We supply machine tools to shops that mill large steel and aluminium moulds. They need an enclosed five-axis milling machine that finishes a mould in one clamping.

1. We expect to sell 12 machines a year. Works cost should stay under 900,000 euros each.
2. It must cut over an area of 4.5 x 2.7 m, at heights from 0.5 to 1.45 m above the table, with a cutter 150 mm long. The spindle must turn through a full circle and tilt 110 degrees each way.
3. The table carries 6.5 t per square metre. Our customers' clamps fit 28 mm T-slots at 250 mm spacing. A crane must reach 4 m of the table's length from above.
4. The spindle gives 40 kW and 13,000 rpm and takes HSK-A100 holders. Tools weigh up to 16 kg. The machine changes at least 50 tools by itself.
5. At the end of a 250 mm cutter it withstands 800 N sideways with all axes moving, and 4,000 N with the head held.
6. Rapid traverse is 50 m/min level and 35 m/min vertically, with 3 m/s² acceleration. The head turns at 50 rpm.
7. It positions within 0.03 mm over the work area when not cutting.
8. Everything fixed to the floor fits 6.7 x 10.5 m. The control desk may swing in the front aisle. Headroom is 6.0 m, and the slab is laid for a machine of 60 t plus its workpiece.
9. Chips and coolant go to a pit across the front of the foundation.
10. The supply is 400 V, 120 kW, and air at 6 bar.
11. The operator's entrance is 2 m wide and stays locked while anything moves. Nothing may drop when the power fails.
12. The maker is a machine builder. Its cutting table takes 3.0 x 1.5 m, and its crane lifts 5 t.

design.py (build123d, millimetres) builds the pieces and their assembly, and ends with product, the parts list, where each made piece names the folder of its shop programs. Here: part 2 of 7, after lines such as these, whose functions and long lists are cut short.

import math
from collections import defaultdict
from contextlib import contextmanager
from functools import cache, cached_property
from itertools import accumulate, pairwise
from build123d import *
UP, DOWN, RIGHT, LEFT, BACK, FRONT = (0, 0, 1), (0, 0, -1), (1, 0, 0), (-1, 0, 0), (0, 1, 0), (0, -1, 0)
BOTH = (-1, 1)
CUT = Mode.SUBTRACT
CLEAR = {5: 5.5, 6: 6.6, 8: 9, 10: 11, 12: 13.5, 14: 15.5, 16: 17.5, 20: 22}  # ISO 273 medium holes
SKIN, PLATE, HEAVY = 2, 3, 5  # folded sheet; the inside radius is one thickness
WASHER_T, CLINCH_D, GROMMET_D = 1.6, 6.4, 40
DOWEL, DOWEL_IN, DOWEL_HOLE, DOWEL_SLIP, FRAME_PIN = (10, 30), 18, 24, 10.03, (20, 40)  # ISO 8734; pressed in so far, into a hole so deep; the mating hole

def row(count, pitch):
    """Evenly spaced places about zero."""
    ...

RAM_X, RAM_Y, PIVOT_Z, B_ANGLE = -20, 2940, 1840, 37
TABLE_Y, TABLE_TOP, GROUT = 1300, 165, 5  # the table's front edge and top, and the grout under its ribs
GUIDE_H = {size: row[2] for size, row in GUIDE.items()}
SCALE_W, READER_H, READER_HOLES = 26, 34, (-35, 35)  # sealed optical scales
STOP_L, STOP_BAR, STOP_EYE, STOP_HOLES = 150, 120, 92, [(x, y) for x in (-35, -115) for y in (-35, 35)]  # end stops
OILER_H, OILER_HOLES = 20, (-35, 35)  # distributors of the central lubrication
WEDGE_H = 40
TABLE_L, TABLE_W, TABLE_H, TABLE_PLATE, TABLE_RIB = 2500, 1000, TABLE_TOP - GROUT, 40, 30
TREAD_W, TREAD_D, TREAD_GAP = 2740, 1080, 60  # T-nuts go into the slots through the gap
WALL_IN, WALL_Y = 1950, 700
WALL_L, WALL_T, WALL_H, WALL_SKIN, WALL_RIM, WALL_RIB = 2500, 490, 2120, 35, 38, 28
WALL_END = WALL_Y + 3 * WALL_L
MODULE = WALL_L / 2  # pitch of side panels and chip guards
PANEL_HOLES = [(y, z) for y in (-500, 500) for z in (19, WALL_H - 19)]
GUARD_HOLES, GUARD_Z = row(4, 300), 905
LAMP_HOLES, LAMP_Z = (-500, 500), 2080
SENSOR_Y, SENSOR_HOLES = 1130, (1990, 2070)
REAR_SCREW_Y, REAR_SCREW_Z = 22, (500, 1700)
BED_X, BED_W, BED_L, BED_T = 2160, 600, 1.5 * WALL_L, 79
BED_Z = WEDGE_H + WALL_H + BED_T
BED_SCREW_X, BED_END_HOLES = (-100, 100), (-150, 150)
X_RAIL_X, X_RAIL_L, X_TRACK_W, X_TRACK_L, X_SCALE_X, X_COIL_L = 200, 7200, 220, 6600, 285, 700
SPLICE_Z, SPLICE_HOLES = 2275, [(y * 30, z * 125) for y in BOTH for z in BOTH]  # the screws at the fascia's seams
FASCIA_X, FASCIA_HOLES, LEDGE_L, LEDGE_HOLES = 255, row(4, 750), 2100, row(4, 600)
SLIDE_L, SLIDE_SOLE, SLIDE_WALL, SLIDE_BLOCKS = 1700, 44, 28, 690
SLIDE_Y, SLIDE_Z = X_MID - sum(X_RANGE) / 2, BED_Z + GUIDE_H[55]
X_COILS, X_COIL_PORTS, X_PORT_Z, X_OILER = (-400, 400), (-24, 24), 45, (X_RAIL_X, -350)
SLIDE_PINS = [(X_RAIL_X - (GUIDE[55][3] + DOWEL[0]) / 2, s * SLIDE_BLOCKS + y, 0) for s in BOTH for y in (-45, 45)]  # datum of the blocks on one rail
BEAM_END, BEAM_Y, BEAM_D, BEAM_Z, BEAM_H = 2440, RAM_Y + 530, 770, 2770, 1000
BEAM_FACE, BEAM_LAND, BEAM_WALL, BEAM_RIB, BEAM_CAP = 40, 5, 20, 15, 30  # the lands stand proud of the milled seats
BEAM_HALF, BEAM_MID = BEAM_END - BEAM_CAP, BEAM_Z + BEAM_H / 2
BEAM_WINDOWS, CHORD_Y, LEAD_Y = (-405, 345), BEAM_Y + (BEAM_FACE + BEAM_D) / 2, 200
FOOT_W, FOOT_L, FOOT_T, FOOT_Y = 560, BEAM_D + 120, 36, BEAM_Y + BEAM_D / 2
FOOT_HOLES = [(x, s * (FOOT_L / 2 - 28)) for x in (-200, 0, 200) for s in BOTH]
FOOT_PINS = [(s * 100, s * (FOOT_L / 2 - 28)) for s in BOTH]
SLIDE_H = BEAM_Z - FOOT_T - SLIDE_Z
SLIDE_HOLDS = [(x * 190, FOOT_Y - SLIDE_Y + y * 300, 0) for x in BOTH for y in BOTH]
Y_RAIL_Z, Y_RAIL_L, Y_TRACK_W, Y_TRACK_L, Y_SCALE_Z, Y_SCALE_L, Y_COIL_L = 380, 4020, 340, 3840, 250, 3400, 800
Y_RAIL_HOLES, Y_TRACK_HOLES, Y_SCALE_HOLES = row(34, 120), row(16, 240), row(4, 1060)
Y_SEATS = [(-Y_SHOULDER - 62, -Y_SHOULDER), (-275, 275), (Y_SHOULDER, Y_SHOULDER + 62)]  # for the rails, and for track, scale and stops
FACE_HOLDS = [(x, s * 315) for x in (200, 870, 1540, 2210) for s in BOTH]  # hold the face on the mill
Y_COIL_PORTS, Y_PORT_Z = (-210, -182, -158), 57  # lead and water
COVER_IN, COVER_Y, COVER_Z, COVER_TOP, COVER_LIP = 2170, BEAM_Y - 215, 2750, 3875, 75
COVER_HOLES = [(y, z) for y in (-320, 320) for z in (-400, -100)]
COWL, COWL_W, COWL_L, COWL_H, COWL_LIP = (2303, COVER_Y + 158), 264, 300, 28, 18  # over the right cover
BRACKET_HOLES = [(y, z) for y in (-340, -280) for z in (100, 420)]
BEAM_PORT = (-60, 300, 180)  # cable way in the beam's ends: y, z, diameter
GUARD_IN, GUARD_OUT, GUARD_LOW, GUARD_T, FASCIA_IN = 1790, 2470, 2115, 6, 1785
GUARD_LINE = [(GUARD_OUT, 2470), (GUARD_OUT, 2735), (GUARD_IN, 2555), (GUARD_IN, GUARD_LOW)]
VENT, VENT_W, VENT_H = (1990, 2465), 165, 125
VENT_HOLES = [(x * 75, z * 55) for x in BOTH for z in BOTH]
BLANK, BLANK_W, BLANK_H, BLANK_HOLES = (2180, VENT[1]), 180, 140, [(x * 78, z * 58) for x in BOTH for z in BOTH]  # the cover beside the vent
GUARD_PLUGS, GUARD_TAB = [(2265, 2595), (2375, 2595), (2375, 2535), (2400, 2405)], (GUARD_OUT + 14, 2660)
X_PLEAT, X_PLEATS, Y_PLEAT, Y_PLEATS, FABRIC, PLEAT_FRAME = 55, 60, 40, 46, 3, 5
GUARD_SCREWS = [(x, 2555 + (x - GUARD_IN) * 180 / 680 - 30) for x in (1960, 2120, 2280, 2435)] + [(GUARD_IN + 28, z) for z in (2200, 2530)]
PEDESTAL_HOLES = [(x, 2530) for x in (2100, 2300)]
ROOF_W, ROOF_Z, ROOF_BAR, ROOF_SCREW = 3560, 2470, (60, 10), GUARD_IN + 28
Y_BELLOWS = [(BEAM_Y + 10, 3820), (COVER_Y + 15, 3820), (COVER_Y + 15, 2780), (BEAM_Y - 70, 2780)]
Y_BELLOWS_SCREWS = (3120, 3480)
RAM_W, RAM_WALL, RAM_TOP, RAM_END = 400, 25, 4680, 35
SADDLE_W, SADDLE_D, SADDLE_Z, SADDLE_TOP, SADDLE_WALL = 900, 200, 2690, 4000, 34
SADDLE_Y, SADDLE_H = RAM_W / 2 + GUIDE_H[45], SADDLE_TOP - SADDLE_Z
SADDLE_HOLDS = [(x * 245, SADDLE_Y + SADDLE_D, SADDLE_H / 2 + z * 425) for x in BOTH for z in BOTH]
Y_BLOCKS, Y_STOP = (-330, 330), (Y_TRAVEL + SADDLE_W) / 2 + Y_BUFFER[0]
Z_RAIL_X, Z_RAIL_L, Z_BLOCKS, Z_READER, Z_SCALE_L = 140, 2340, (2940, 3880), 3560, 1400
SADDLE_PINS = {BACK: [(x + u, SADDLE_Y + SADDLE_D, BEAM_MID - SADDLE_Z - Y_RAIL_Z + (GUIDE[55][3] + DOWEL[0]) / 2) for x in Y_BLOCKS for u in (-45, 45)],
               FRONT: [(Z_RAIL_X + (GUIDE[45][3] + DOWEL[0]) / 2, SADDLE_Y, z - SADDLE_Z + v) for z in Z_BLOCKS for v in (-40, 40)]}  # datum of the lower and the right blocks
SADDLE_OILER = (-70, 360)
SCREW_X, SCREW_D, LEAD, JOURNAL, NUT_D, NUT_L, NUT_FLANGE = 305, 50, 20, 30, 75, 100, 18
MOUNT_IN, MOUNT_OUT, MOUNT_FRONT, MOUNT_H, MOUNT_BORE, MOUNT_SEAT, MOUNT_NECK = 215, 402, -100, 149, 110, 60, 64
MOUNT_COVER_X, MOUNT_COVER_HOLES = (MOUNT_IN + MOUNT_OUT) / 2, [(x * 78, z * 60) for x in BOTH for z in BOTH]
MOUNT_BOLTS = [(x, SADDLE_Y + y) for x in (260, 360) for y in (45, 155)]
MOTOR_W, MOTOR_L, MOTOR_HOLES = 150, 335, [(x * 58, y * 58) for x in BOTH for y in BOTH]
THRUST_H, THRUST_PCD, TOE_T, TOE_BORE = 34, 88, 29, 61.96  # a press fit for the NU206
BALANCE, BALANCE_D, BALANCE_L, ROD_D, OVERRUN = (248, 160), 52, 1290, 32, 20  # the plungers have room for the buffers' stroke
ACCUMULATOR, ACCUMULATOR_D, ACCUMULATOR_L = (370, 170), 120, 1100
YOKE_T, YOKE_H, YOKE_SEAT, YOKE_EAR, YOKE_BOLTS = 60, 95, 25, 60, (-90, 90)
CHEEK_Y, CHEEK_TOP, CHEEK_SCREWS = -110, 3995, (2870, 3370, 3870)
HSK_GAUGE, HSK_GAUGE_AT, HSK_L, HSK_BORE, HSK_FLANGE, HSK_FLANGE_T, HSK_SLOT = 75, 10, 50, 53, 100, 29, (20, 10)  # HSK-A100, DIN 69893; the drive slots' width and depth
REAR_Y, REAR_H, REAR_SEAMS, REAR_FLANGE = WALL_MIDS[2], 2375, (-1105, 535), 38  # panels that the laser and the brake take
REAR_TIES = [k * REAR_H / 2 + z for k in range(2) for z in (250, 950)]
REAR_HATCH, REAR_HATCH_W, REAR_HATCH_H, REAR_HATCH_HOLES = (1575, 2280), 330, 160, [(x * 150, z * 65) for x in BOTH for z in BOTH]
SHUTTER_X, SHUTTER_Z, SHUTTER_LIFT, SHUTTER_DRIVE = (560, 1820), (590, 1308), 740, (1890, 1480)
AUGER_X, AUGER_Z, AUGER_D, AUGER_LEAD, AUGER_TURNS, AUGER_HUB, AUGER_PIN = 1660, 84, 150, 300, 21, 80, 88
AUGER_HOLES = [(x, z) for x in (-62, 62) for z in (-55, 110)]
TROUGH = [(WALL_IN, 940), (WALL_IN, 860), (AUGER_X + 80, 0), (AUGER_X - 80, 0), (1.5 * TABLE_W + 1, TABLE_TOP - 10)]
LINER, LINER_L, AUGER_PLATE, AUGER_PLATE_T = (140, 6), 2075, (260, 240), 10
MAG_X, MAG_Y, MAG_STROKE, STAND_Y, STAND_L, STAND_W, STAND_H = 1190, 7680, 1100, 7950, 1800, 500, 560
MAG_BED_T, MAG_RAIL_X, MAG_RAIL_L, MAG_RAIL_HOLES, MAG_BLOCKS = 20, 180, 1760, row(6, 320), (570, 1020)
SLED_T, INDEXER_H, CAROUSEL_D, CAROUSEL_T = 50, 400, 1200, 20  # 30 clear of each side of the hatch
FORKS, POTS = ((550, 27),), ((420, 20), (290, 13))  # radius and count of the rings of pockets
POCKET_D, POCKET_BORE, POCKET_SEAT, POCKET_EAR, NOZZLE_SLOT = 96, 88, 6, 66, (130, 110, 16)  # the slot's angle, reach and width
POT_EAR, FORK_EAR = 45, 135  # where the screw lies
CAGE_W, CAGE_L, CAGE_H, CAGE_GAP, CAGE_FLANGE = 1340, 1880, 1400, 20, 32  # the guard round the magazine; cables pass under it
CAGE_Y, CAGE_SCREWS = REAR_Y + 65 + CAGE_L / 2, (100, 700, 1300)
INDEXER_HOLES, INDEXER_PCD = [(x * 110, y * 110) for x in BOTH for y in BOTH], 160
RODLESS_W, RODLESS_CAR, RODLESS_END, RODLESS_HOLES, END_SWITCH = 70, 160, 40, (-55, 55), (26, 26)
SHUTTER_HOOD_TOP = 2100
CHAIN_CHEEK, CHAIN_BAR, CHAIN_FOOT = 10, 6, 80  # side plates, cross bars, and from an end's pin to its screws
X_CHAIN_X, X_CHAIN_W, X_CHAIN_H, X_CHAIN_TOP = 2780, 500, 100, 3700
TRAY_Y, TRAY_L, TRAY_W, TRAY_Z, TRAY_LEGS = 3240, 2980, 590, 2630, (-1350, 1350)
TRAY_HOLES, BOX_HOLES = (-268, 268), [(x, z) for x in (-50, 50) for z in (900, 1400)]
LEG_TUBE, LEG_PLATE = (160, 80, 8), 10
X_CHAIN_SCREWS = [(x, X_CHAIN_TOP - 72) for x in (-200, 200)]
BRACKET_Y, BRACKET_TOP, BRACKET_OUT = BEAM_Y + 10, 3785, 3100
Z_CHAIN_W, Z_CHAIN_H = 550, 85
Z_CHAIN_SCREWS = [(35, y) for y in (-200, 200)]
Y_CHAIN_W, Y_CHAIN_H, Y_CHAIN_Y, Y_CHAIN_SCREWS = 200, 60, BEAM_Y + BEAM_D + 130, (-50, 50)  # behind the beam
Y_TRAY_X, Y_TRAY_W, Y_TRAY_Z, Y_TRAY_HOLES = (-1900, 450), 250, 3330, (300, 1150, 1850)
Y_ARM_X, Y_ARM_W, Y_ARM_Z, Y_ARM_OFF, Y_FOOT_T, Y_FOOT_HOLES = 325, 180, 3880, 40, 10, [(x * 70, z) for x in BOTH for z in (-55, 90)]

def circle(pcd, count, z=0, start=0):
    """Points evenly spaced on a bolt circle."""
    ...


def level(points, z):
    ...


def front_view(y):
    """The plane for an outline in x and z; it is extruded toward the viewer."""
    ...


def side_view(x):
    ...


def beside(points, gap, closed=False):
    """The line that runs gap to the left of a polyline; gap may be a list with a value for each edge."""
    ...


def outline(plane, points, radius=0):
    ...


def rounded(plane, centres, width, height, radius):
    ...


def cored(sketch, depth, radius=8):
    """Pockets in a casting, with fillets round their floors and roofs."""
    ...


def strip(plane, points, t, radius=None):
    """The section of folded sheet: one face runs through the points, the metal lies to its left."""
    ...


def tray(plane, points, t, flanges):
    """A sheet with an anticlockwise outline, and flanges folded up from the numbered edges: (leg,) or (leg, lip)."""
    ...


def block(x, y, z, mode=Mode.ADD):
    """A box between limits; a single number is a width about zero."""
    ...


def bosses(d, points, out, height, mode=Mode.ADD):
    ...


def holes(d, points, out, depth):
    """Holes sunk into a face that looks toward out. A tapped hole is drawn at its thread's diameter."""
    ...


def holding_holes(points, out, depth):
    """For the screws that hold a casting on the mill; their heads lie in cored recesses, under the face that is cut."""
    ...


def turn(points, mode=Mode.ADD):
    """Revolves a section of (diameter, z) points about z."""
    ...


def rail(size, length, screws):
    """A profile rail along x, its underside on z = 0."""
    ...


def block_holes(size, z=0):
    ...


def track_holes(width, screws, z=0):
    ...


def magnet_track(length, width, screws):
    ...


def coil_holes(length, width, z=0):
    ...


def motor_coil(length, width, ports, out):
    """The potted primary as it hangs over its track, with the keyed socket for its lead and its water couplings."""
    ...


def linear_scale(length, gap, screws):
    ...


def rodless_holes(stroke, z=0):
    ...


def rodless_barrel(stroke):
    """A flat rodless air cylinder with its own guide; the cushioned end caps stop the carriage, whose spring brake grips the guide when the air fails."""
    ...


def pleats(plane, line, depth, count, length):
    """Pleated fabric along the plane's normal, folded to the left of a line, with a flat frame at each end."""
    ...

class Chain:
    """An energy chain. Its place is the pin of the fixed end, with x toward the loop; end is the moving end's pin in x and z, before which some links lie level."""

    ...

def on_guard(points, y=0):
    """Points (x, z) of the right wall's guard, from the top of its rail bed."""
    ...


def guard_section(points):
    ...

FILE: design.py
@cache
def make_guard_plate():
    """Closes a wall top and holds the fixed end of its bellows."""
    low = WEDGE_H + WALL_H + 2
    edge = [(GUARD_IN, GUARD_LOW), (1855, GUARD_LOW), (1855, low), (2385, low), (2385, 2376), (2445, 2405), (2445, 2590), (GUARD_TAB[0], 2605), GUARD_TAB,
            (GUARD_OUT, GUARD_TAB[1]), *GUARD_LINE[1:3]]
    with BuildPart() as part:
        extrude(outline(front_view(GUARD_T / 2), guard_section(edge), 3), GUARD_T, dir=FRONT)
        extrude(rounded(front_view(0), guard_section([VENT, BLANK]), VENT_W - 40, VENT_H - 40, 6), GUARD_T, both=True, mode=CUT)
        face = -GUARD_T / 2
        holes(CLEAR[8], [(x, face, -BED_T / 2) for x in BED_END_HOLES], FRONT, GUARD_T)
        holes(CLEAR[6], on_guard(GUARD_SCREWS, face), FRONT, GUARD_T)
        for (u, v), screws in ((VENT, VENT_HOLES), (BLANK, BLANK_HOLES)):
            holes(5, on_guard([(u + x, v + z) for x, z in screws], face), FRONT, GUARD_T)
        holes(6, on_guard([(ROOF_SCREW, ROOF_Z), *GUARD_PLUGS], face), FRONT, GUARD_T)
    return part.part


def cover_plate(width, height, radius, screws):
    """A flat cover for M5 screws."""
    with BuildPart() as part:
        extrude(rounded(Plane.XY, [(0, 0)], width, height, radius), SKIN)
        holes(CLEAR[5], level(screws, SKIN), UP, SKIN)
    return part.part


@cache
def make_guard_cover():
    """Comes off for a look at the magnet track."""
    return cover_plate(BLANK_W, BLANK_H, 4, BLANK_HOLES)


@cache
def make_wall_fascia():
    """Hangs under the rail bed. The bellows' curtain slides in its gutter, which shuts the guides off from the chips, and the roof on its lip."""
    bed, inner, gutter, lip = BED_Z - BED_T, FASCIA_IN, GUARD_LOW - 1, ROOF_Z - ROOF_BAR[0] / 2 - 1
    line = [(WALL_IN - 10, bed), (1865, bed), (1865, gutter), (inner, gutter), (inner, lip), (inner - 30, lip)]
    with BuildPart() as part:
        extrude(strip(Plane.XZ, guard_section(line), PLATE), WALL_L / 2, both=True)
        holes(CLEAR[8], [(-FASCIA_X, y, -BED_T) for y in FASCIA_HOLES], UP, PLATE)
        holes(CLEAR[5], [(inner - BED_X, y - math.copysign(WALL_L / 2, y), SPLICE_Z - BED_Z + z) for y, z in SPLICE_HOLES], RIGHT, PLATE)
    return part.part


@cache
def make_fascia_splice():
    """Lies behind a seam of the fascia, and keeps its lip in line"""
    with BuildPart() as part:
        extrude(rounded(Plane.XY, [(0, 0)], 90, 280, 6), -PLATE)
        holes(5, level(SPLICE_HOLES, 0), UP, PLATE)
    return part.part


@cache
def make_bellows_ledge():
    """Stands on the rail bed's outer side, and carries the bellows' outer edge"""
    side, top = BED_X + BED_W / 2, GUARD_LINE[0][1] - 1 - PLATE
    line = [(GUARD_OUT - 25, top), (GUARD_OUT + 12, top), (side, BED_Z + 5), (side, BED_Z - BED_T + 15)]
    with BuildPart() as part:
        extrude(strip(Plane.XZ, guard_section(line), PLATE), LEDGE_L / 2, both=True)
        holes(CLEAR[8], [(BED_W / 2, y, -BED_T / 2) for y in LEDGE_HOLES], LEFT, PLATE)
    return part.part


@cache
def make_vent_filter():
    with BuildPart() as part:
        extrude(rounded(Plane.XY, [(0, 0)], VENT_W, VENT_H, 3), 4)
        extrude(rounded(Plane.XY.offset(3), [(0, 12 * k) for k in range(-3, 4)], VENT_W - 40, 6, 2), 1, mode=CUT)
        holes(CLEAR[5], level(VENT_HOLES, 4), UP, 4)
    return part.part


@cache
def make_side_panel():
    with BuildPart() as part:
        extrude(rounded(Plane.YZ, [(0, WALL_H / 2)], MODULE - 4, WALL_H - 4, 5), SKIN)
        holes(CLEAR[6], [(0, y, z) for y, z in PANEL_HOLES], LEFT, SKIN)
    return part.part


@cache
def make_chip_guard():
    """The sloping guard and the auger's trough in one; x = 0 on the wall. Five are welded tight, and their lip is caulked to the table."""
    line = [(x - WALL_IN, z) for x, z in TROUGH[::-1]]
    with BuildPart() as part:
        extrude(strip(Plane.XZ, line, SKIN), MODULE / 2, both=True)
        holes(CLEAR[8], [(0, y, GUARD_Z) for y in GUARD_HOLES], RIGHT, SKIN)
    return part.part


@cache
def make_trough_end():
    """Closes a trough at the rear wall; its origin lies under the auger"""
    wall, outer, inner, lip = beside([(x - AUGER_X, z) for x, z in TROUGH[1:]], -SKIN)
    top = AUGER_PLATE[1]
    shoulder = (outer[0] + (wall[0] - outer[0]) * (top - outer[1]) / (wall[1] - outer[1]), top)
    with BuildPart() as part:
        extrude(outline(front_view(SKIN / 2), [shoulder, outer, inner, lip, (lip[0], top)], 3), SKIN, dir=FRONT)
        auger_holes(0, -SKIN / 2, SKIN)
    return part.part


@cache
def make_trough_liner():
    """The strip on which the auger lies"""
    with BuildPart() as part:
        block(LINER[0], LINER_L, (0, LINER[1]))
    return part.part


def auger_holes(x, y, t):
    """For the shaft and the screws of a gearmotor."""
    holes(60, [(x, y, AUGER_Z)], FRONT, t)
    holes(CLEAR[8], [(x + u, y, AUGER_Z + v) for u, v in AUGER_HOLES], FRONT, t)


@cache
def make_auger_plate():
    """Stands behind the rear wall, and takes the gearmotor's weight, torque and thrust to the floor"""
    with BuildPart() as part:
        block(AUGER_PLATE[0], (0, AUGER_PLATE_T), (0, AUGER_PLATE[1]))
        auger_holes(0, 0, AUGER_PLATE_T)
    return part.part


@cache
def make_auger_foot():
    """Welded to the auger plate"""
    with BuildPart() as part:
        block(AUGER_PLATE[0], (AUGER_PLATE_T, 200), (0, AUGER_PLATE_T))
        holes(CLEAR[12], [(s * 105, y, 0) for s in BOTH for y in (45, 165)], DOWN, AUGER_PLATE_T)  # floor anchors
    return part.part


@cache
def make_auger():
    """A centreless spiral on a driving hub, along z from the gearbox's flange. It reaches out of the trough's open front, over the conveyor's pit."""
    outer, inner, hub = AUGER_D / 2, 35, 220
    with BuildPart() as part:
        with BuildLine():
            path = Helix(AUGER_LEAD, AUGER_LEAD * AUGER_TURNS, outer, center=(0, 0, 30))
        sweep(outline(Plane.XZ, [(inner, 30), (outer, 30), (outer, 40), (inner, 40)]), path, is_frenet=True)
        turn([(40, 22), (AUGER_HUB, 22), (AUGER_HUB, hub), (0, hub), (0, 110), (40, 110)])
        holes(12, [(AUGER_HUB / 2, 0, AUGER_PIN)], RIGHT, AUGER_HUB)
    return part.part


@cache
def make_auger_shaft():
    with BuildPart() as part:
        turn([(0, -130), (50, -130), (50, -110), (40, -110), (40, 109), (38, 110), (0, 110)])
        holes(12.2, [(20, 0, AUGER_PIN)], RIGHT, 40)
    return part.part


@cache
def make_auger_gearmotor():
    with BuildPart() as part:
        extrude(rounded(Plane.XY, [(0, 28)], 156, 200, 20), -150)
        bosses(140, [(0, 70, -150)], DOWN, 220)
        block(90, (130, 175), (-300, -200))  # terminal box
        turn([(0, -130.1), (50.1, -130.1), (50.1, -109.9), (40.1, -109.9), (40.1, 0), (0, 0)], CUT)
        holes(8, level(AUGER_HOLES, 0), UP, 20)
    return part.part


def deck(width, depth):
    """A folded plate on two legs, level with the table; it lies in front of y = 0."""
    with BuildPart() as part:
        extrude(strip(Plane.YZ, [(0, 0), (0, TABLE_TOP), (-depth, TABLE_TOP), (-depth, 0)], HEAVY), width / 2, both=True)
    return part.part


@cache
def make_tread_plate():
    return deck(TREAD_W, TREAD_D)


@cache
def make_rear_deck():
    """Closes the floor between the table and the rear wall, and is caulked all round"""
    return deck(3 * TABLE_W - 16, REAR_Y - TABLE_Y - 2 * TABLE_L)


@cache
def make_work_lamp():
    with BuildPart() as part:
        block(1060, 50, (0, 5))
        extrude(outline(Plane.YZ, [(-35, 0), (45, 0), (45, 70), (20, 70), (-35, 20)]), 470, both=True)
        holes(CLEAR[8], [(x, 0, 5) for x in LAMP_HOLES], UP, 5)
    return part.part


@cache
def make_probe_receiver():
    """On its wall bracket; z points into the work area, y up."""
    middle = sum(SENSOR_HOLES) / 2
    with BuildPart() as part:
        block(70, (-70, 70), (0, 6))
        block(70, (-70, -62), (0, 170))
        bosses(70, [(0, -70, 130)], FRONT, 90)
        bosses(44, [(0, -160, 130)], FRONT, 50)
        holes(CLEAR[8], [(0, z - middle, 6) for z in SENSOR_HOLES], UP, 6)
    return part.part


@cache
def make_work_camera():
    """Looks down from a jointed wall bracket; z points into the work area, y up."""
    middle = sum(SENSOR_HOLES) / 2
    with BuildPart() as part:
        block(50, (-170, 60), (0, 6))
        block(40, (-150, -110), (0, 110))
        block(60, (-165, -105), (100, 160))
        bosses(70, [(0, -105, 130)], BACK, 95)
        bosses(40, [(0, -165, 130)], FRONT, 35)  # lens
        holes(CLEAR[8], [(0, z - middle, 6) for z in SENSOR_HOLES], UP, 6)
    return part.part


BEHIND = Plane(origin=(0, 0, 0), x_dir=LEFT, z_dir=BACK)


def rear_panel(x0, x1):
    """A pan of the rear wall, drawn from the machine's centre line; its flanges point away from the work area."""
    low, notch = GUARD_LOW - 10, GUARD_IN - 10
    right = [(x1, low), (notch, low), (notch, REAR_H)] if x1 > notch else [(x1, REAR_H)]
    left = [(-notch, REAR_H), (-notch, low), (x0, low)] if x0 < -notch else [(x0, REAR_H)]
    edge = [(x0, 0), (x1, 0), *right, *left]
    tray(BEHIND, [(-x, z) for x, z in edge[::-1]], SKIN, {len(edge) - 1: (REAR_FLANGE,), len(edge) - 3: (REAR_FLANGE,)})
    for x, out in ((x0, LEFT), (x1, RIGHT)):
        holes(CLEAR[8], [(x, REAR_SCREW_Y, z) for z in (REAR_SCREW_Z if abs(x) == WALL_IN else REAR_TIES)], out, SKIN)
        if abs(x) == WALL_IN:
            u, v = math.copysign(REAR_HATCH[0], x), REAR_HATCH[1]
            auger_holes(math.copysign(AUGER_X, x), 0, SKIN)
            extrude(rounded(front_view(SKIN), [(u, v)], REAR_HATCH_W - 70, REAR_HATCH_H - 50, 10), SKIN, mode=CUT)
            holes(CLEAR[5], [(u + a, 0, v + b) for a, b in REAR_HATCH_HOLES], FRONT, SKIN)


@cache
def make_left_rear_panel():
    with BuildPart() as part:
        rear_panel(-WALL_IN, REAR_SEAMS[0])
    return part.part


@cache
def make_rear_hatch():
    """Closes the opening for a mist extractor."""
    return cover_plate(REAR_HATCH_W, REAR_HATCH_H, 6, REAR_HATCH_HOLES)


@cache
def make_middle_rear_panel():
    """Two stand one on the other."""
    x0, x1 = REAR_SEAMS
    with BuildPart() as part:
        tray(BEHIND, [(-x1, 0), (-x0, 0), (-x0, REAR_H / 2), (-x1, REAR_H / 2)], SKIN, {k: (REAR_FLANGE,) for k in range(4)})
        holes(CLEAR[8], [(x0, REAR_SCREW_Y, z) for z in REAR_TIES[:2]], LEFT, x1 - x0)
    return part.part


@cache
def make_right_rear_panel():
    with BuildPart() as part:
        rear_panel(REAR_SEAMS[1], WALL_IN)
        extrude(rounded(front_view(SKIN), [(sum(SHUTTER_X) / 2, sum(SHUTTER_Z) / 2)], SHUTTER_X[1] - SHUTTER_X[0], SHUTTER_Z[1] - SHUTTER_Z[0], 8), SKIN, mode=CUT)
        holes(CLEAR[8], [(SHUTTER_DRIVE[0], 0, SHUTTER_DRIVE[1] + z) for z, _, _ in rodless_holes(SHUTTER_LIFT)], FRONT, SKIN)
    return part.part


# ---------------------------------------------------------------- Tool magazine

@cache
def make_shutter():
    """A joggle at its right side reaches the cylinder's carriage, which is its origin."""
    x, z = SHUTTER_DRIVE[0], SHUTTER_DRIVE[1] - SHUTTER_LIFT / 2
    step, reach = SHUTTER_X[1] + 20 - x, GUIDE_H[35] - 3
    with BuildPart() as part:
        extrude(strip(Plane.XY.offset(SHUTTER_Z[0] - 15 - z), [(SHUTTER_X[0] - 15 - x, -reach), (step, -reach), (step, 0), (30, 0)], SKIN), SHUTTER_Z[1] - SHUTTER_Z[0] + 30, dir=UP)
        holes(CLEAR[8], [(0, 0, v) for v in RODLESS_HOLES], FRONT, SKIN)
    return part.part


@cache
def make_shutter_guide():
    """Holds the shutter's free edge against the rear wall; drawn from the machine's centre line."""
    x, low = REAR_SEAMS[1] + SKIN, SHUTTER_Z[0] - 30
    with BuildPart() as part:
        extrude(strip(Plane.XY.offset(low), [(x, REAR_FLANGE), (x, 10), (SHUTTER_X[0], 10)], SKIN), REAR_TIES[-1] + 30 - low, dir=UP)
        block((x - 1, SHUTTER_X[0]), (0, 10 + 2 * SKIN), (SHUTTER_HOOD_TOP - 20, REAR_H), CUT)  # for the hood
        holes(CLEAR[8], [(x, REAR_SCREW_Y, z) for z in REAR_TIES[1:]], LEFT, SKIN)
    return part.part


@cache
def make_shutter_hood():
    """Shuts in the raised shutter and its cylinder, and closes the gaps between the cage and the walls; drawn from the machine's centre line."""
    left, right, lintel, off = REAR_SEAMS[1], WALL_IN - 6, CAGE_H - 20, CAGE_Y - CAGE_L / 2 - REAR_Y
    jambs = [MAG_X + s * (CAGE_W / 2 - CAGE_FLANGE) for s in BOTH]
    edge = [(left, CAGE_GAP), (jambs[0], CAGE_GAP), (jambs[0], lintel), (jambs[1], lintel), (jambs[1], CAGE_GAP), (right, CAGE_GAP), (right, SHUTTER_HOOD_TOP), (left, SHUTTER_HOOD_TOP)]
    with BuildPart() as part:
        tray(front_view(off), edge, SKIN, {6: (off - 2 * SKIN,), 7: (off - REAR_FLANGE - SKIN,)})
    return part.part


@cache
def make_shutter_cylinder():
    return rodless_barrel(SHUTTER_LIFT)


@cache
def make_magazine_cylinder():
    return rodless_barrel(MAG_STROKE)


MAG_DRIVE_X, MAG_DRIVE_Y = 60, MAG_Y + sum(MAG_BLOCKS) / 2 - MAG_STROKE / 2


@cache
def make_magazine_stand():
    """One side of the stand."""
    half, foot, top = STAND_W / 2 - 10, 70, STAND_H - MAG_BED_T
    with BuildPart() as part:
        extrude(strip(Plane.XZ, [(half + foot, HEAVY), (half, HEAVY), (half, top), (half - 45, top)], HEAVY), STAND_L / 2, both=True)
        holes(CLEAR[16], [(half + 42, y, HEAVY) for y in row(3, 800)], UP, HEAVY)  # floor anchors
    return part.part


@cache
def make_magazine_bed():
    """z = 0 on its top."""
    with BuildPart() as part:
        block(STAND_W, STAND_L, (-MAG_BED_T, 0))
        holes(8, [(s * MAG_RAIL_X, y, 0) for s in BOTH for y in MAG_RAIL_HOLES], UP, MAG_BED_T)
        holes(8, [(MAG_DRIVE_X, MAG_DRIVE_Y - STAND_Y + y, 0) for y, _, _ in rodless_holes(MAG_STROKE)], UP, MAG_BED_T)
    return part.part


@cache
def make_magazine_rail():
    return rail(35, MAG_RAIL_L, MAG_RAIL_HOLES)


@cache
def make_magazine_sled():
    """Its origin lies under the carousel's axis."""
    with BuildPart() as part:
        extrude(outline(Plane.XY, [(-150, -160), (150, -160), (245, 400), (245, MAG_BLOCKS[1] + 80), (-245, MAG_BLOCKS[1] + 80), (-245, 400)], 20), SLED_T, dir=UP)
        holes(CLEAR[10], [(s * MAG_RAIL_X + v, y + u, SLED_T) for s in BOTH for y in MAG_BLOCKS for u, v, _ in block_holes(35)], UP, SLED_T)
        holes(CLEAR[8], [(MAG_DRIVE_X, sum(MAG_BLOCKS) / 2 + y, SLED_T) for y in RODLESS_HOLES], UP, SLED_T)
        holes(12, level(INDEXER_HOLES, SLED_T), UP, SLED_T)
    return part.part


@cache
def make_indexer():
    with BuildPart() as part:
        extrude(rounded(Plane.XY, [(0, 0)], 270, 270, 20), 20)
        bosses(220, [(0, 0, 0)], UP, INDEXER_H - 30)
        block(110, (0, 230), (60, 170))  # servomotor
        turn([(0, 249.9), (150.1, 249.9), (150.1, 280.1), (120.1, 280.1), (120.1, INDEXER_H), (0, INDEXER_H)], CUT)
        holes(CLEAR[12], level(INDEXER_HOLES, 20), UP, 20)
    return part.part


@cache
def make_indexer_output():
    with BuildPart() as part:
        turn([(0, 250), (150, 250), (150, 280), (120, 280), (120, INDEXER_H - 28), (200, INDEXER_H - 28), (200, INDEXER_H), (0, INDEXER_H)])
        holes(12, circle(INDEXER_PCD, 4, INDEXER_H), UP, 28)
    return part.part


def pocket_places(rings):
    """On the carousel's top, each with its x pointing outward."""
    return [Rot(0, 0, 360 * k / count) * Pos(radius, 0, CAROUSEL_T) for radius, count in rings for k in range(count)]


def pocket_screw(angle, z=0):
    return circle(2 * POCKET_EAR, 1, z, angle)


@cache
def make_carousel():
    """Sixty tools. Those up to 125 across slide sideways into the forks on the rim; those up to 85 are lowered into the pots, while the nozzle dips into a slot."""
    angle, reach, width = NOZZLE_SLOT
    with BuildPart() as part:
        with BuildSketch():
            Circle(CAROUSEL_D / 2)
            for radius, count in FORKS + POTS:
                with PolarLocations(radius, count):
                    Circle(POCKET_D / 2 + 0.2, mode=CUT)
                    if (radius, count) in FORKS:
                        Rectangle(POCKET_D, POCKET_BORE + 2, align=(Align.MIN, Align.CENTER), mode=CUT)
                    else:
                        with Locations(Rot(0, 0, angle) * Pos(reach / 2, 0)):
                            SlotOverall(reach, width, mode=CUT)
        extrude(amount=CAROUSEL_T)
        holes(CLEAR[12], circle(INDEXER_PCD, 4, CAROUSEL_T), UP, CAROUSEL_T)
        holes(6, spots(pocket_places(FORKS), pocket_screw(FORK_EAR)) + spots(pocket_places(POTS), pocket_screw(POT_EAR)), UP, CAROUSEL_T)
    return part.part


def tool_pocket(ear, detents):
    """A seat for an HSK-A100 flange, DIN 69893: a cone leads the flange in, a key stands in its slot, and two spring plungers click into its groove."""
    bore, top, groove = HSK_FLANGE + 0.6, 24, POCKET_SEAT + 9.5
    turn([(POCKET_BORE, -CAROUSEL_T), (POCKET_D, -CAROUSEL_T), (POCKET_D, 0), (112, 0), (112, top), (bore + 7, top), (bore, top - 6), (bore, POCKET_SEAT), (POCKET_BORE + 6, POCKET_SEAT), (POCKET_BORE, 1)])
    extrude(outline(Plane.XZ, [(-52, 3), (-45, 3), (-45, top - 8), (-52, top - 2)]), 9.8, both=True)
    for angle in detents:
        bosses(5, circle(bore + 2, 1, groove, angle), -Vector(circle(2, 1, 0, angle)[0]), 3)
    bosses(22, circle(2 * POCKET_EAR - 4, 1, 0, ear), UP, POCKET_SEAT)
    holes(CLEAR[6], pocket_screw(ear), DOWN, POCKET_SEAT)


@cache
def make_tool_pot():
    angle, _, width = NOZZLE_SLOT
    with BuildPart() as part:
        tool_pocket(POT_EAR, (-90, 90))
        with Locations(Rot(0, 0, angle) * Pos(POCKET_D / 2 + 12, 0)):
            Box(20, width, 60, mode=CUT)  # for the nozzle
    return part.part


@cache
def make_tool_fork():
    """Open toward +x."""
    with BuildPart() as part:
        tool_pocket(FORK_EAR, ())
        block((0, 60), POCKET_BORE, (-CAROUSEL_T, POCKET_SEAT), CUT)
        block((0, 60), HSK_FLANGE + 0.6, (POCKET_SEAT, 30), CUT)
        for side in BOTH:  # the plungers of its jaws
            bosses(5, [(10, side * 52, POCKET_SEAT + 9.5)], (0, -side, 0), 4)
    return part.part


@cache
def make_cage_side():
    """A pan on two feet that serves both sides; x = 0 on its outside."""
    end, foot = CAGE_L / 2, CAGE_L / 2 - 200
    low = [(y + u, z) for y in (-foot, foot) for u, z in ((-100, CAGE_GAP), (-100, 0), (100, 0), (100, CAGE_GAP))]
    with BuildPart() as part:
        tray(Plane.YZ, [(-end, CAGE_GAP), *low, (end, CAGE_GAP), (end, CAGE_H), (-end, CAGE_H)], SKIN, {k: (CAGE_FLANGE,) for k in (2, 6, 9, 11)})
        for side in BOTH:
            holes(CLINCH_D, [(CAGE_FLANGE / 2 + 2, side * end, z) for z in CAGE_SCREWS], (0, side, 0), SKIN)
            holes(CLEAR[8], [(CAGE_FLANGE / 2 + 2, side * foot, 0)], DOWN, SKIN)  # floor anchors
    return part.part


@cache
def make_cage_lid():
    """Its flanges lap over the sides; z = 0 on its underside."""
    half = CAGE_W / 2 + SKIN
    with BuildPart() as part:
        extrude(strip(front_view(CAGE_L / 2), [(half, -CAGE_FLANGE), (half, SKIN), (-half, SKIN), (-half, -CAGE_FLANGE)], SKIN), CAGE_L)
    return part.part


CAGE_HOLES = [(x * (CAGE_W / 2 - CAGE_FLANGE / 2 - 2), z) for x in BOTH for z in CAGE_SCREWS]


@cache
def make_cage_back():
    """Comes off for service; tools are loaded through the spindle."""
    with BuildPart() as part:
        block(CAGE_W, (0, SKIN), (CAGE_GAP, CAGE_H))
        holes(CLEAR[5], [(x, 0, z) for x, z in CAGE_HOLES], FRONT, SKIN)
    return part.part


# ---------------------------------------------------------------- X cable chain

@cache
def make_chain_tray():
    half = TRAY_W / 2
    with BuildPart() as part:
        extrude(strip(Plane.XZ, [(-half, 130), (-half, 0), (half, 0), (half, 130)], PLATE), TRAY_L / 2, both=True)
        holes(CLEAR[8], [(x, y, 0) for x in TRAY_HOLES for y in TRAY_LEGS], DOWN, PLATE)
    return part.part


@cache
def make_tray_leg():
    """A box tube between two plates"""
    (w, d, wall), plane = LEG_TUBE, Plane.XY.offset(LEG_PLATE)
    with BuildPart() as part:
        extrude(rounded(plane, [(0, 0)], w, d, 2 * wall), TRAY_Z - 2 * LEG_PLATE)
        extrude(rounded(plane, [(0, 0)], w - 2 * wall, d - 2 * wall, wall), TRAY_Z, mode=CUT)
        for side in BOTH:
            holes(8, [(x, side * d / 2, z) for x, z in BOX_HOLES], (0, side, 0), wall)
    return part.part


@cache
def make_leg_plate():
    """Foot and head of a leg"""
    with BuildPart() as part:
        extrude(rounded(Plane.XY, [(0, 0)], TRAY_W, 200, 10), LEG_PLATE)
        holes(8, [(x, 0, LEG_PLATE) for x in TRAY_HOLES], UP, LEG_PLATE)
        holes(CLEAR[16], [(x * 130, y * 70, LEG_PLATE) for x in BOTH for y in BOTH], UP, LEG_PLATE)  # floor anchors
    return part.part


@cache
def make_connector_box():
    """Heavy-duty sockets for the cabinet's leads; its back lies on y = 0."""
    low, high = BOX_HOLES[0][1], BOX_HOLES[1][1]
    with BuildPart() as part:
        block(320, (0, 4), (low - 20, high + 20))
        extrude(rounded(front_view(0), [(0, (low + high) / 2)], 380, high - low - 50, 12), -180)
        extrude(rounded(front_view(180), [(x, (low + high) / 2 + z) for x in (-120, 0, 120) for z in (-100, 100)], 60, 140, 8), -35)
        holes(CLEAR[8], [(x, 4, z) for x, z in BOX_HOLES], BACK, 4)
    return part.part


@cache
def make_fluid_manifold():
    """Couplings for water, oil, coolant and air, on the other side of the leg from the leads; its back lies on y = 0"""
    low, high = BOX_HOLES[0][1], BOX_HOLES[1][1]
    with BuildPart() as part:
        block(320, (0, 4), (low - 20, high + 20))
        block(480, (0, 110), (low + 25, high - 25))
        bosses(30, [(x, 110, (low + high) / 2 + z) for x in row(7, 60) for z in row(3, 120)], BACK, 25)
        holes(CLEAR[8], [(x, 4, z) for x, z in BOX_HOLES], BACK, 4)
    return part.part


X_CHAIN_LOW, X_CHAIN_Y = TRAY_Z + PLATE + X_CHAIN_H / 2, TRAY_Y + TRAY_LEGS[1] - CHAIN_FOOT
X_CHAIN = Chain(X_CHAIN_W, X_CHAIN_H, 130, 400, 33, 0, Pos(X_CHAIN_X, X_CHAIN_Y, X_CHAIN_LOW) * Rot(0, 0, -90), (X_CHAIN_Y - BRACKET_Y + CHAIN_FOOT, X_CHAIN_TOP - X_CHAIN_LOW))


@cache
def make_x_chain_link():
    return X_CHAIN.link()


@cache
def make_x_chain_fixed_end():
    return X_CHAIN.bracket(False, TRAY_HOLES, TRAY_W - 20)


@cache
def make_x_chain_moving_end():
    """Its flange stands on the beam's gusset; it lies upside down."""
    with BuildPart() as part:
        X_CHAIN.cheeks(True, 0, CHAIN_FOOT)
        block((CHAIN_FOOT - CHAIN_BAR, CHAIN_FOOT), X_CHAIN_W, (X_CHAIN_H / 2 - 15, X_CHAIN_H / 2 + 45))
        holes(CLEAR[8], [(CHAIN_FOOT, y, X_CHAIN_TOP - z) for y, z in X_CHAIN_SCREWS], RIGHT, CHAIN_BAR)
    return part.part

# ---------------------------------------------------------------- Crossbeam

def slide_fittings():
    """What hangs under an end slide, by kind: places on the bed's top, x along the rails."""
    along = Rot(0, 0, 90)
    return {"blocks": [Pos(x * X_RAIL_X, y * SLIDE_BLOCKS) * along for x in BOTH for y in BOTH],
            "clamps": [Pos(x * X_RAIL_X, 0) * along for x in BOTH], "coils": [Pos(0, y) * Rot(0, 0, math.copysign(90, y)) for y in X_COILS]}


def spots(places, points):
    """The points of a hole pattern at each of several places."""
    return [tuple((place * Pos(p)).position) for place in places for p in points]

@cache
def make_end_slide():
    """A ribbed sole on four blocks, and the pedestal that carries the beam"""
    y = FOOT_Y - SLIDE_Y
    room = (FOOT_L - 3 * SLIDE_WALL) / 2
    cells = [(0, y + s * (room + SLIDE_WALL) / 2) for s in BOTH]
    under = slide_fittings()
    with BuildPart() as part:
        extrude(rounded(Plane.XY, [(0, 0)], BED_W, SLIDE_L, 20), SLIDE_SOLE)
        extrude(rounded(Plane.XY, [(0, y)], FOOT_W, FOOT_L, 20), SLIDE_H)
        for side in BOTH:
            gusset = [(30 - SLIDE_L / 2, SLIDE_SOLE - 5), (y - FOOT_L / 2 + 5, SLIDE_SOLE - 5), (y - FOOT_L / 2 + 5, 155), (30 - SLIDE_L / 2, SLIDE_SOLE + 20)]
            extrude(outline(side_view(side * X_RAIL_X), gusset), SLIDE_WALL / 2, both=True)
        cored(rounded(Plane.XY.offset(SLIDE_SOLE), cells, FOOT_W - 2 * SLIDE_WALL, room, 15), SLIDE_H - SLIDE_SOLE - 44)
        extrude(rounded(Plane.XY.offset(SLIDE_SOLE), cells, FOOT_W - 130, room - 70, 40), SLIDE_H, mode=CUT)
        holes(12, spots(under["blocks"] + under["clamps"], block_holes(55)) + spots(under["coils"], coil_holes(X_COIL_L, X_TRACK_W)), DOWN, 32)
        holes(6, [(s * X_SCALE_X, v, 0) for s in BOTH for v in READER_HOLES], DOWN, 18)
        holes(20, [(u, y + v, SLIDE_H) for u, v in FOOT_HOLES], UP, 38)
        for side in BOTH:
            holes(8, [(s * (x - BED_X), y + side * FOOT_L / 2, z - SLIDE_Z) for s in BOTH for x, z in PEDESTAL_HOLES], (0, side, 0), 20)
        holes(FRAME_PIN[0], [(u, y + v, SLIDE_H) for u, v in FOOT_PINS], UP, 26)
        holes(DOWEL[0], SLIDE_PINS, DOWN, DOWEL_HOLE)
        holes(6, [(X_OILER[0], X_OILER[1] + v, 0) for v in OILER_HOLES], DOWN, 18)
        holes(80, [(0, 0, 0)], DOWN, SLIDE_SOLE)  # way for the motor leads
        holding_holes(SLIDE_HOLDS, DOWN, SLIDE_SOLE)
    return part.part


def on_beam_face():
    """Hole patterns on the beam's front, in x and z from its middle."""
    return {14: [(x, s * Y_RAIL_Z) for x in Y_RAIL_HOLES for s in BOTH], 8: [p[:2] for p in track_holes(Y_TRACK_W, Y_TRACK_HOLES)],
            6: [(x, s * Y_SCALE_Z) for x in Y_SCALE_HOLES for s in BOTH], 16: [(s * (Y_STOP - back), across) for s in BOTH for back, across in STOP_HOLES]}


@cache
def make_beam_face():
    """Half of the plate that carries the Y rails, from the beam's middle. Its seats and the rails' shoulders are milled on the welded beam"""
    with BuildPart() as part:
        block((0, BEAM_HALF), BEAM_H, (-BEAM_FACE, BEAM_LAND))
        for seat in Y_SEATS:
            block((0, BEAM_HALF), seat, (0, BEAM_LAND), CUT)
        for thread, points in on_beam_face().items():
            holes(thread, [(x, z, 0) for x, z in points if x > 0], UP, min(2 * thread + 6, 32))
        holes(CLEAR[8], level(FACE_HOLDS, BEAM_LAND), UP, BEAM_FACE + BEAM_LAND)
    return part.part


def windowed_plate(width):
    """Half the beam's length, with hand holes; split in the middle to suit the cutting table"""
    block(BEAM_HALF, width, (0, BEAM_WALL))
    extrude(rounded(Plane.XY, [(x, 0) for x in BEAM_WINDOWS], 420, 260, 100), BEAM_WALL, mode=CUT)


@cache
def make_beam_chord():
    with BuildPart() as part:
        windowed_plate(BEAM_D - BEAM_FACE)
        holes(80, [(BED_X - BEAM_HALF / 2, s * LEAD_Y, 0) for s in BOTH], DOWN, BEAM_WALL)  # way for the X motors' leads
        holes(8, [(x - BEAM_HALF / 2, y, 0) for x, y in Z_CHAIN_SCREWS], DOWN, BEAM_WALL)
    return part.part


@cache
def make_beam_back():
    with BuildPart() as part:
        windowed_plate(BEAM_H - 2 * BEAM_WALL)
        holes(8, [(x - BEAM_HALF / 2, 0, 0) for x in Y_TRAY_HOLES], DOWN, BEAM_WALL)
    return part.part


@cache
def make_beam_rib():
    """A diaphragm cut to an X"""
    w, h = (BEAM_D - BEAM_FACE - BEAM_WALL) / 2, BEAM_H / 2 - BEAM_WALL
    corners = [(-w, -h), (w, -h), (w, h), (-w, h)]
    with BuildPart() as part:
        block(2 * w, 2 * h, (0, BEAM_RIB))
        chamfer(part.edges().filter_by(Axis.Z), 25)
        for a, b in zip(corners, corners[1:] + corners[:1]):
            extrude(outline(Plane.XY, beside([a, b, (0, 0)], [80, 40, 40], closed=True), 30), BEAM_RIB, dir=UP, mode=CUT)
    return part.part


@cache
def make_beam_end():
    with BuildPart() as part:
        block((0, BEAM_CAP), BEAM_D, BEAM_H)
        holes(BEAM_PORT[2], [(0, *BEAM_PORT[:2])], LEFT, BEAM_CAP)
        holes(8, [(0, y, z) for y, z in COVER_HOLES + BRACKET_HOLES], LEFT, BEAM_CAP)
    return part.part


@cache
def make_beam_foot():
    """Its sole is milled on the welded beam."""
    with BuildPart() as part:
        extrude(rounded(Plane.XY, [(0, 0)], FOOT_W, FOOT_L, 20), FOOT_T)
        holes(CLEAR[20], level(FOOT_HOLES, FOOT_T), UP, FOOT_T)
        holes(FRAME_PIN[0] + 0.03, level(FOOT_PINS, FOOT_T), UP, FOOT_T)
        holes(80, [(0, CHORD_Y - LEAD_Y - FOOT_Y, FOOT_T)], UP, FOOT_T)
    return part.part


@cache
def make_y_rail():
    return rail(55, Y_RAIL_L, Y_RAIL_HOLES)


@cache
def make_y_magnet_track():
    return magnet_track(Y_TRACK_L, Y_TRACK_W, Y_TRACK_HOLES)


@cache
def make_y_coil():
    return motor_coil(Y_COIL_L, Y_TRACK_W, [(x, Y_TRACK_W / 2, Y_PORT_Z) for x in Y_COIL_PORTS], BACK)


@cache
def make_y_scale():
    return linear_scale(Y_SCALE_L, GUIDE_H[55], Y_SCALE_HOLES)


def beam_cover(side):
    """The box over one end of the beam; its origin is the middle of the beam's end."""
    y0, y1, z0, z1 = COVER_Y - FOOT_Y, BEAM_D / 2 + 2 * SKIN, COVER_Z - BEAM_MID, COVER_TOP - BEAM_MID
    reach, step, deck = BEAM_END + SKIN - COVER_IN, CHORD_Y - Z_CHAIN_W / 2 - 15 - FOOT_Y, BEAM_H / 2 - 1  # low behind, for the Z chain to pass
    with BuildPart() as part:
        tray(side_view(-SKIN), [(y0, z0), (y1, z0), (y1, deck), (step, deck), (step, z1), (y0, z1)], SKIN, {4: (reach,), 5: (reach, COVER_LIP)})
        holes(CLEAR[8], [(0, y, z) for y, z in COVER_HOLES + BRACKET_HOLES * (side > 0)], RIGHT, SKIN)
        holes(CLEAR[6], [(reach - SKIN, Y_BELLOWS[1][0] + Y_PLEAT / 2 - FOOT_Y, z - BEAM_MID) for z in Y_BELLOWS_SCREWS], RIGHT, SKIN)
        if side > 0:
            holes(BEAM_PORT[2] + 10, [(0, *BEAM_PORT[:2])], RIGHT, SKIN)  # its edge stays clear of the cables
            extrude(rounded(Plane.XY.offset(z1), [(BEAM_END - COWL[0], COWL[1] - FOOT_Y)], COWL_W - 100, COWL_L - 100, 10), -SKIN, mode=CUT)  # under the cowl
            mirror(about=Plane.YZ, mode=Mode.REPLACE)
    return part.part


@cache
def make_left_beam_cover():
    return beam_cover(-1)


@cache
def make_right_beam_cover():
    return beam_cover(1)


@cache
def make_beam_cowl():
    """Lets the beam's warm air out through the slit under its lip. Its origin is on the cover."""
    edge = [(x * COWL_W / 2, y * COWL_L / 2) for x, y in ((-1, -1), (1, -1), (1, 1), (-1, 1))]
    with BuildPart() as part:
        tray(Plane(origin=(0, 0, COWL_H), x_dir=RIGHT, z_dir=DOWN), edge, SKIN, {1: (COWL_H,), 2: (COWL_LIP,), 3: (COWL_H,)})
    return part.part


@cache
def make_chain_bracket():
    """The gusset that draws the X chain; its origin is the middle of the beam's end cover."""
    out, top = BRACKET_OUT - BEAM_END - SKIN, BRACKET_TOP - BEAM_MID
    with BuildPart() as part:
        behind = Plane(origin=(0, BRACKET_Y - FOOT_Y, 0), x_dir=LEFT, z_dir=BACK)
        tray(behind, [(0, -40), (0, top), (-out, top), (-out, top - 230)], HEAVY, {0: (130,), 1: (130,)})
        extrude(rounded(behind, [(BEAM_END + SKIN - X_CHAIN_X, X_CHAIN_TOP - BEAM_MID)], X_CHAIN_W - 40, 76, 10), HEAVY, mode=CUT)
        holes(CLEAR[8], [(0, y, z) for y, z in BRACKET_HOLES], LEFT, HEAVY)
        holes(CLEAR[8], [(X_CHAIN_X + x - BEAM_END - SKIN, BRACKET_Y - FOOT_Y, z - BEAM_MID) for x, z in X_CHAIN_SCREWS], FRONT, HEAVY)
    return part.part


@cache
def make_bellows_plate():
    """Takes the moving end of a wall-top bellows"""
    edge = [(GUARD_IN, GUARD_LOW), (1850, GUARD_LOW), (1850, 2470), (GUARD_OUT, 2470), *GUARD_LINE[1:3]]
    with BuildPart() as part:
        extrude(outline(front_view(GUARD_T / 2), guard_section(edge), 3), GUARD_T, dir=FRONT)
        holes(CLEAR[8], on_guard(PEDESTAL_HOLES, -GUARD_T / 2), FRONT, GUARD_T)
        holes(6, on_guard([(ROOF_SCREW, ROOF_Z)], -GUARD_T / 2), FRONT, GUARD_T)
    return part.part


X_BELLOWS = {"front": (WALL_Y, FOOT_Y - FOOT_L / 2 - GUARD_T), "rear": (FOOT_Y + FOOT_L / 2 + GUARD_T, WALL_END)}


def wall_bellows(which):
    """Along y about its middle; the frames at its ends are tapped."""
    length = X_BELLOWS[which][1] - X_BELLOWS[which][0]
    with BuildPart() as part:
        pleats(front_view(length / 2), guard_section(GUARD_LINE), X_PLEAT, X_PLEATS, length)
        for side in BOTH:
            holes(6, on_guard(GUARD_SCREWS, side * length / 2), (0, side, 0), PLEAT_FRAME + 2)
    return part.part


@cache
def make_front_bellows():
    return wall_bellows("front")


@cache
def make_rear_bellows():
    return wall_bellows("rear")


def beam_bellows(side):
    """Along x from its left end; y and z count from the beam's front and middle."""
    length = COVER_IN - SADDLE_W / 2 - side * RAM_X
    line = [(y - BEAM_Y, z - BEAM_MID) for y, z in Y_BELLOWS]
    with BuildPart() as part:
        pleats(Plane.YZ, line, Y_PLEAT, Y_PLEATS, length)
        holes(6, [(length * (side > 0), line[1][0] + Y_PLEAT / 2, z - BEAM_MID) for z in Y_BELLOWS_SCREWS], (side, 0, 0), PLEAT_FRAME + 2)
    return part.part


@cache
def make_left_bellows():
    return beam_bellows(-1)


@cache
def make_right_bellows():
    return beam_bellows(1)


@cache
def make_roof():
    """Folding fabric behind the beam"""
    with BuildPart() as part:
        pleats(front_view(0), [(-ROOF_W / 2, -ROOF_BAR[0] / 2), (ROOF_W / 2, -ROOF_BAR[0] / 2)], ROOF_BAR[0], X_PLEATS, X_BELLOWS["rear"][1] - X_BELLOWS["rear"][0] + 2 * GUARD_T)
    return part.part


@cache
def make_roof_bar():
    with BuildPart() as part:
        block(2 * ROOF_SCREW + 50, ROOF_BAR[0], (0, ROOF_BAR[1]))
        holes(CLEAR[6], [(s * ROOF_SCREW, 0, 0) for s in BOTH], DOWN, ROOF_BAR[1])
    return part.part


Z_CHAIN_LOW = BEAM_Z + BEAM_H + Z_CHAIN_H / 2
Z_CHAIN_TOP = RAM_TOP + YOKE_H - Z_CHAIN_H / 2

Z_CHAIN = Chain(Z_CHAIN_W, Z_CHAIN_H, 90, 115, 39, 3, Pos(Z_CHAIN_SCREWS[0][0] - CHAIN_FOOT, CHORD_Y, Z_CHAIN_LOW) * Rot(0, 0, 180), (-RAM_X, Z_CHAIN_TOP - Z_CHAIN_LOW))


@cache
def make_z_chain_link():
    return Z_CHAIN.link()


@cache
def make_z_chain_fixed_end():
    return Z_CHAIN.bracket(False, [y for _, y in Z_CHAIN_SCREWS], Z_CHAIN_W)


@cache
def make_z_chain_moving_end():
    return Z_CHAIN.bracket(True, [y for _, y in Z_CHAIN_SCREWS], Z_CHAIN_W)


Y_CHAIN_X, Y_CHAIN_LOW = Y_ARM_X - CHAIN_FOOT, Y_TRAY_Z + Y_CHAIN_H / 2
Y_CHAIN = Chain(Y_CHAIN_W, Y_CHAIN_H, 130, 225, 23, 0, Pos(Y_CHAIN_X, Y_CHAIN_Y, Y_CHAIN_LOW) * Rot(0, 0, 180), (Y_ARM_OFF - RAM_X, Y_ARM_Z - Y_CHAIN_H / 2 - Y_CHAIN_LOW))
Y_TRAY_SCREWS = [s * x for s in BOTH for x in Y_TRAY_HOLES if Y_TRAY_X[0] < s * x < Y_TRAY_X[1]]
Y_ARM_END = Y_CHAIN_Y - RAM_Y - SADDLE_Y - SADDLE_D  # from the saddle's back to the chain's middle


@cache
def make_y_chain_link():
    return Y_CHAIN.link()


@cache
def make_y_chain_fixed_end():
    return Y_CHAIN.bracket(False, Y_CHAIN_SCREWS, Y_CHAIN_W)


@cache
def make_y_chain_moving_end():
    return Y_CHAIN.bracket(True, Y_CHAIN_SCREWS, Y_CHAIN_W)


@cache
def make_y_chain_tray():
    """A shelf on the beam's back, with z = 0 on its floor"""
    drop = BEAM_MID - Y_TRAY_Z
    with BuildPart() as part:
        extrude(strip(side_view(Y_TRAY_X[0]), [(Y_TRAY_W, 80), (Y_TRAY_W, 0), (0, 0), (0, drop - 30)], PLATE), Y_TRAY_X[1] - Y_TRAY_X[0], dir=RIGHT)
        holes(CLEAR[8], [(x, 0, drop) for x in Y_TRAY_SCREWS], FRONT, PLATE)
        holes(CLEAR[8], [(Y_ARM_X, Y_CHAIN_Y - BEAM_Y - BEAM_D + y, 0) for y in Y_CHAIN_SCREWS], UP, PLATE)
    return part.part


@cache
def make_saddle_arm():
    """A channel from the saddle's back over the beam, which draws the Y chain and carries its lines"""
    half = Y_ARM_W / 2
    with BuildPart() as part:
        extrude(strip(front_view(Y_FOOT_T), [(-half, 70), (-half, 0), (half, 0), (half, 70)], HEAVY), Y_ARM_END + Y_CHAIN_W / 2 - Y_FOOT_T, dir=BACK)
        holes(CLEAR[8], [(-Y_ARM_OFF, Y_ARM_END + y, 0) for y in Y_CHAIN_SCREWS], DOWN, HEAVY)
    return part.part


@cache
def make_saddle_arm_foot():
    """Welded across the arm's end"""
    with BuildPart() as part:
        extrude(rounded(front_view(0), [(0, sum(z for _, z in Y_FOOT_HOLES) / 4)], Y_ARM_W + 20, 185, 8), Y_FOOT_T, dir=BACK)
        holes(CLEAR[10], [(x, 0, z) for x, z in Y_FOOT_HOLES], FRONT, Y_FOOT_T)
    return part.part


# ---------------------------------------------------------------- Saddle and Z drive; x and y count from the ram's centre line

ON_BEAM = Rot(90, 0, 0)  # a guide part on the beam's front: its x stays, its z looks to the front
ON_RAM = Rot(-90, 0, 0) * Rot(0, 0, 90)  # a guide part on the ram's back: its x stands upright


def saddle_fittings():
    """What the saddle carries, by kind; z counts from its underside."""
    beam = lambda x, z: Pos(x, BEAM_Y - RAM_Y, BEAM_MID - SADDLE_Z + z) * ON_BEAM
    return {"blocks": [beam(x, s * Y_RAIL_Z) for x in Y_BLOCKS for s in BOTH], "clamps": [beam(0, s * Y_RAIL_Z) for s in BOTH], "coil": [beam(0, 0)],
            "ram blocks": [Pos(s * Z_RAIL_X, RAM_W / 2, z - SADDLE_Z) * ON_RAM for s in BOTH for z in Z_BLOCKS],
            "readers": [beam(0, Y_SCALE_Z) * Pos(0, 0, GUIDE_H[55]), Pos(0, SADDLE_Y, Z_READER - SADDLE_Z) * ON_RAM]}


@cache
def make_saddle():
    """A double wall with ribs between, cored through windows in its front"""
    rib, end = 24, 40
    wide, high = (SADDLE_W - 2 * SADDLE_WALL - 2 * rib) / 3, (SADDLE_H - 2 * end - 2 * rib) / 3
    cells = [(j * (wide + rib), SADDLE_H / 2 + k * (high + rib)) for j in (-1, 0, 1) for k in (-1, 0, 1)]
    on, readers = saddle_fittings(), [(x, 0, 0) for x in READER_HOLES]
    with BuildPart() as part:
        block(SADDLE_W, (SADDLE_Y, SADDLE_Y + SADDLE_D), (0, SADDLE_H))
        cored(rounded(front_view(SADDLE_Y + SADDLE_WALL), cells, wide, high, 12), 2 * SADDLE_WALL - SADDLE_D)
        extrude(rounded(front_view(SADDLE_Y), cells, 130, 260, 50), -SADDLE_WALL, mode=CUT)
        holes(12, spots(on["blocks"] + on["clamps"], block_holes(55, GUIDE_H[55])) + spots(on["coil"], coil_holes(Y_COIL_L, Y_TRACK_W, GUIDE_H[55])), BACK, 28)
        holes(10, spots(on["ram blocks"], block_holes(45, GUIDE_H[45])), FRONT, 28)
        holes(6, spots(on["readers"][:1], readers), BACK, 18)
        holes(6, spots(on["readers"][1:], readers), FRONT, 18)
        holding_holes(SADDLE_HOLDS, BACK, SADDLE_WALL)
        for out, pins in SADDLE_PINS.items():
            holes(DOWEL[0], pins, out, DOWEL_HOLE)
        holes(10, [(Y_ARM_X + x, SADDLE_Y + SADDLE_D, Y_ARM_Z - SADDLE_Z + z) for x, z in Y_FOOT_HOLES], BACK, 22)
        holes(6, [(SADDLE_OILER[0] + x, SADDLE_OILER[1], SADDLE_H) for x in OILER_HOLES], UP, 18)
        bolts = [(s * x, y) for s in BOTH for x, y in MOUNT_BOLTS]
        holes(20, level(bolts, SADDLE_H), UP, end)
        holes(16, level(bolts, 0), DOWN, end)
        for side in BOTH:
            holes(6, [(side * SADDLE_W / 2, SADDLE_Y + 30, z - SADDLE_Z) for z in CHEEK_SCREWS], (side, 0, 0), 18)
    return part.part


@cache
def make_motor_mount():
    """Alike from above and below, so that it serves both sides; its origin is on the screw's axis."""
    notch, back = (BALANCE[1] - 55, BALANCE[1] + 55), SADDLE_Y + SADDLE_D
    edge = [(MOUNT_IN, MOUNT_FRONT), (MOUNT_OUT, MOUNT_FRONT), (MOUNT_OUT, back), (MOUNT_IN, back), (MOUNT_IN, notch[1]), (290, notch[1]), (290, notch[0]), (MOUNT_IN, notch[0])]
    shifted = lambda points: [(x - SCREW_X, y) for x, y in points]
    with BuildPart() as part:
        extrude(outline(Plane.XY, shifted(edge), 10), MOUNT_H / 2, both=True)
        holes(MOUNT_NECK, [(0, 0, MOUNT_H / 2)], UP, MOUNT_H)
        holes(CLEAR[20], level(shifted(MOUNT_BOLTS), MOUNT_H / 2), UP, MOUNT_H)
        holes(8, circle(THRUST_PCD, 4, MOUNT_H / 2 - MOUNT_SEAT), UP, MOUNT_H - 2 * MOUNT_SEAT)
        holes(5, [(MOUNT_COVER_X - SCREW_X + x, MOUNT_FRONT, z) for x, z in MOUNT_COVER_HOLES], FRONT, 14)
        for side in BOTH:
            z, out = side * MOUNT_H / 2, (0, 0, side)
            holes(MOUNT_BORE, [(0, 0, z)], out, MOUNT_SEAT)
            holes(10, level(MOTOR_HOLES, z), out, 26)
            holes(11, [(MOUNT_OUT - SCREW_X, side * y, side * (COUPLING_Z + up - MOTOR_Z + MOUNT_H / 2)) for _, y, up in COUPLING_SCREWS], RIGHT, 55)  # for the key to the right and to the left coupling
    return part.part


@cache
def make_mount_cover():
    """Hides the flame-cut front of a motor mount."""
    return cover_plate(MOUNT_OUT - MOUNT_IN, MOUNT_H, 3, MOUNT_COVER_HOLES)


@cache
def make_screw_toe():
    """Carries a balance cylinder with its accumulator, and the roller bearing in which a screw can grow"""
    back = SADDLE_Y + SADDLE_D
    edge = [(262, -85), (395, -85), (440, 135), (440, back), (230, back), (230, 135), (262, 60)]
    shifted = lambda points: [(x - SCREW_X, y) for x, y in points]
    with BuildPart() as part:
        extrude(outline(Plane.XY, shifted(edge), 10), TOE_T / 2, both=True)
        holes(TOE_BORE, [(0, 0, TOE_T / 2)], UP, TOE_T)
        holes(CLEAR[16], level(shifted(MOUNT_BOLTS), TOE_T / 2), UP, TOE_T)
        holes(20, level(shifted([BALANCE, ACCUMULATOR]), TOE_T / 2), UP, TOE_T)
    return part.part


THRUST_Z = SADDLE_TOP + MOUNT_SEAT - THRUST_H
MOTOR_Z = SADDLE_TOP + MOUNT_H
COUPLING_Z, COUPLING_L = MOTOR_Z - 66, 60
COUPLING_SCREWS = [(8, 22, 12), (8, 22, COUPLING_L - 12)]
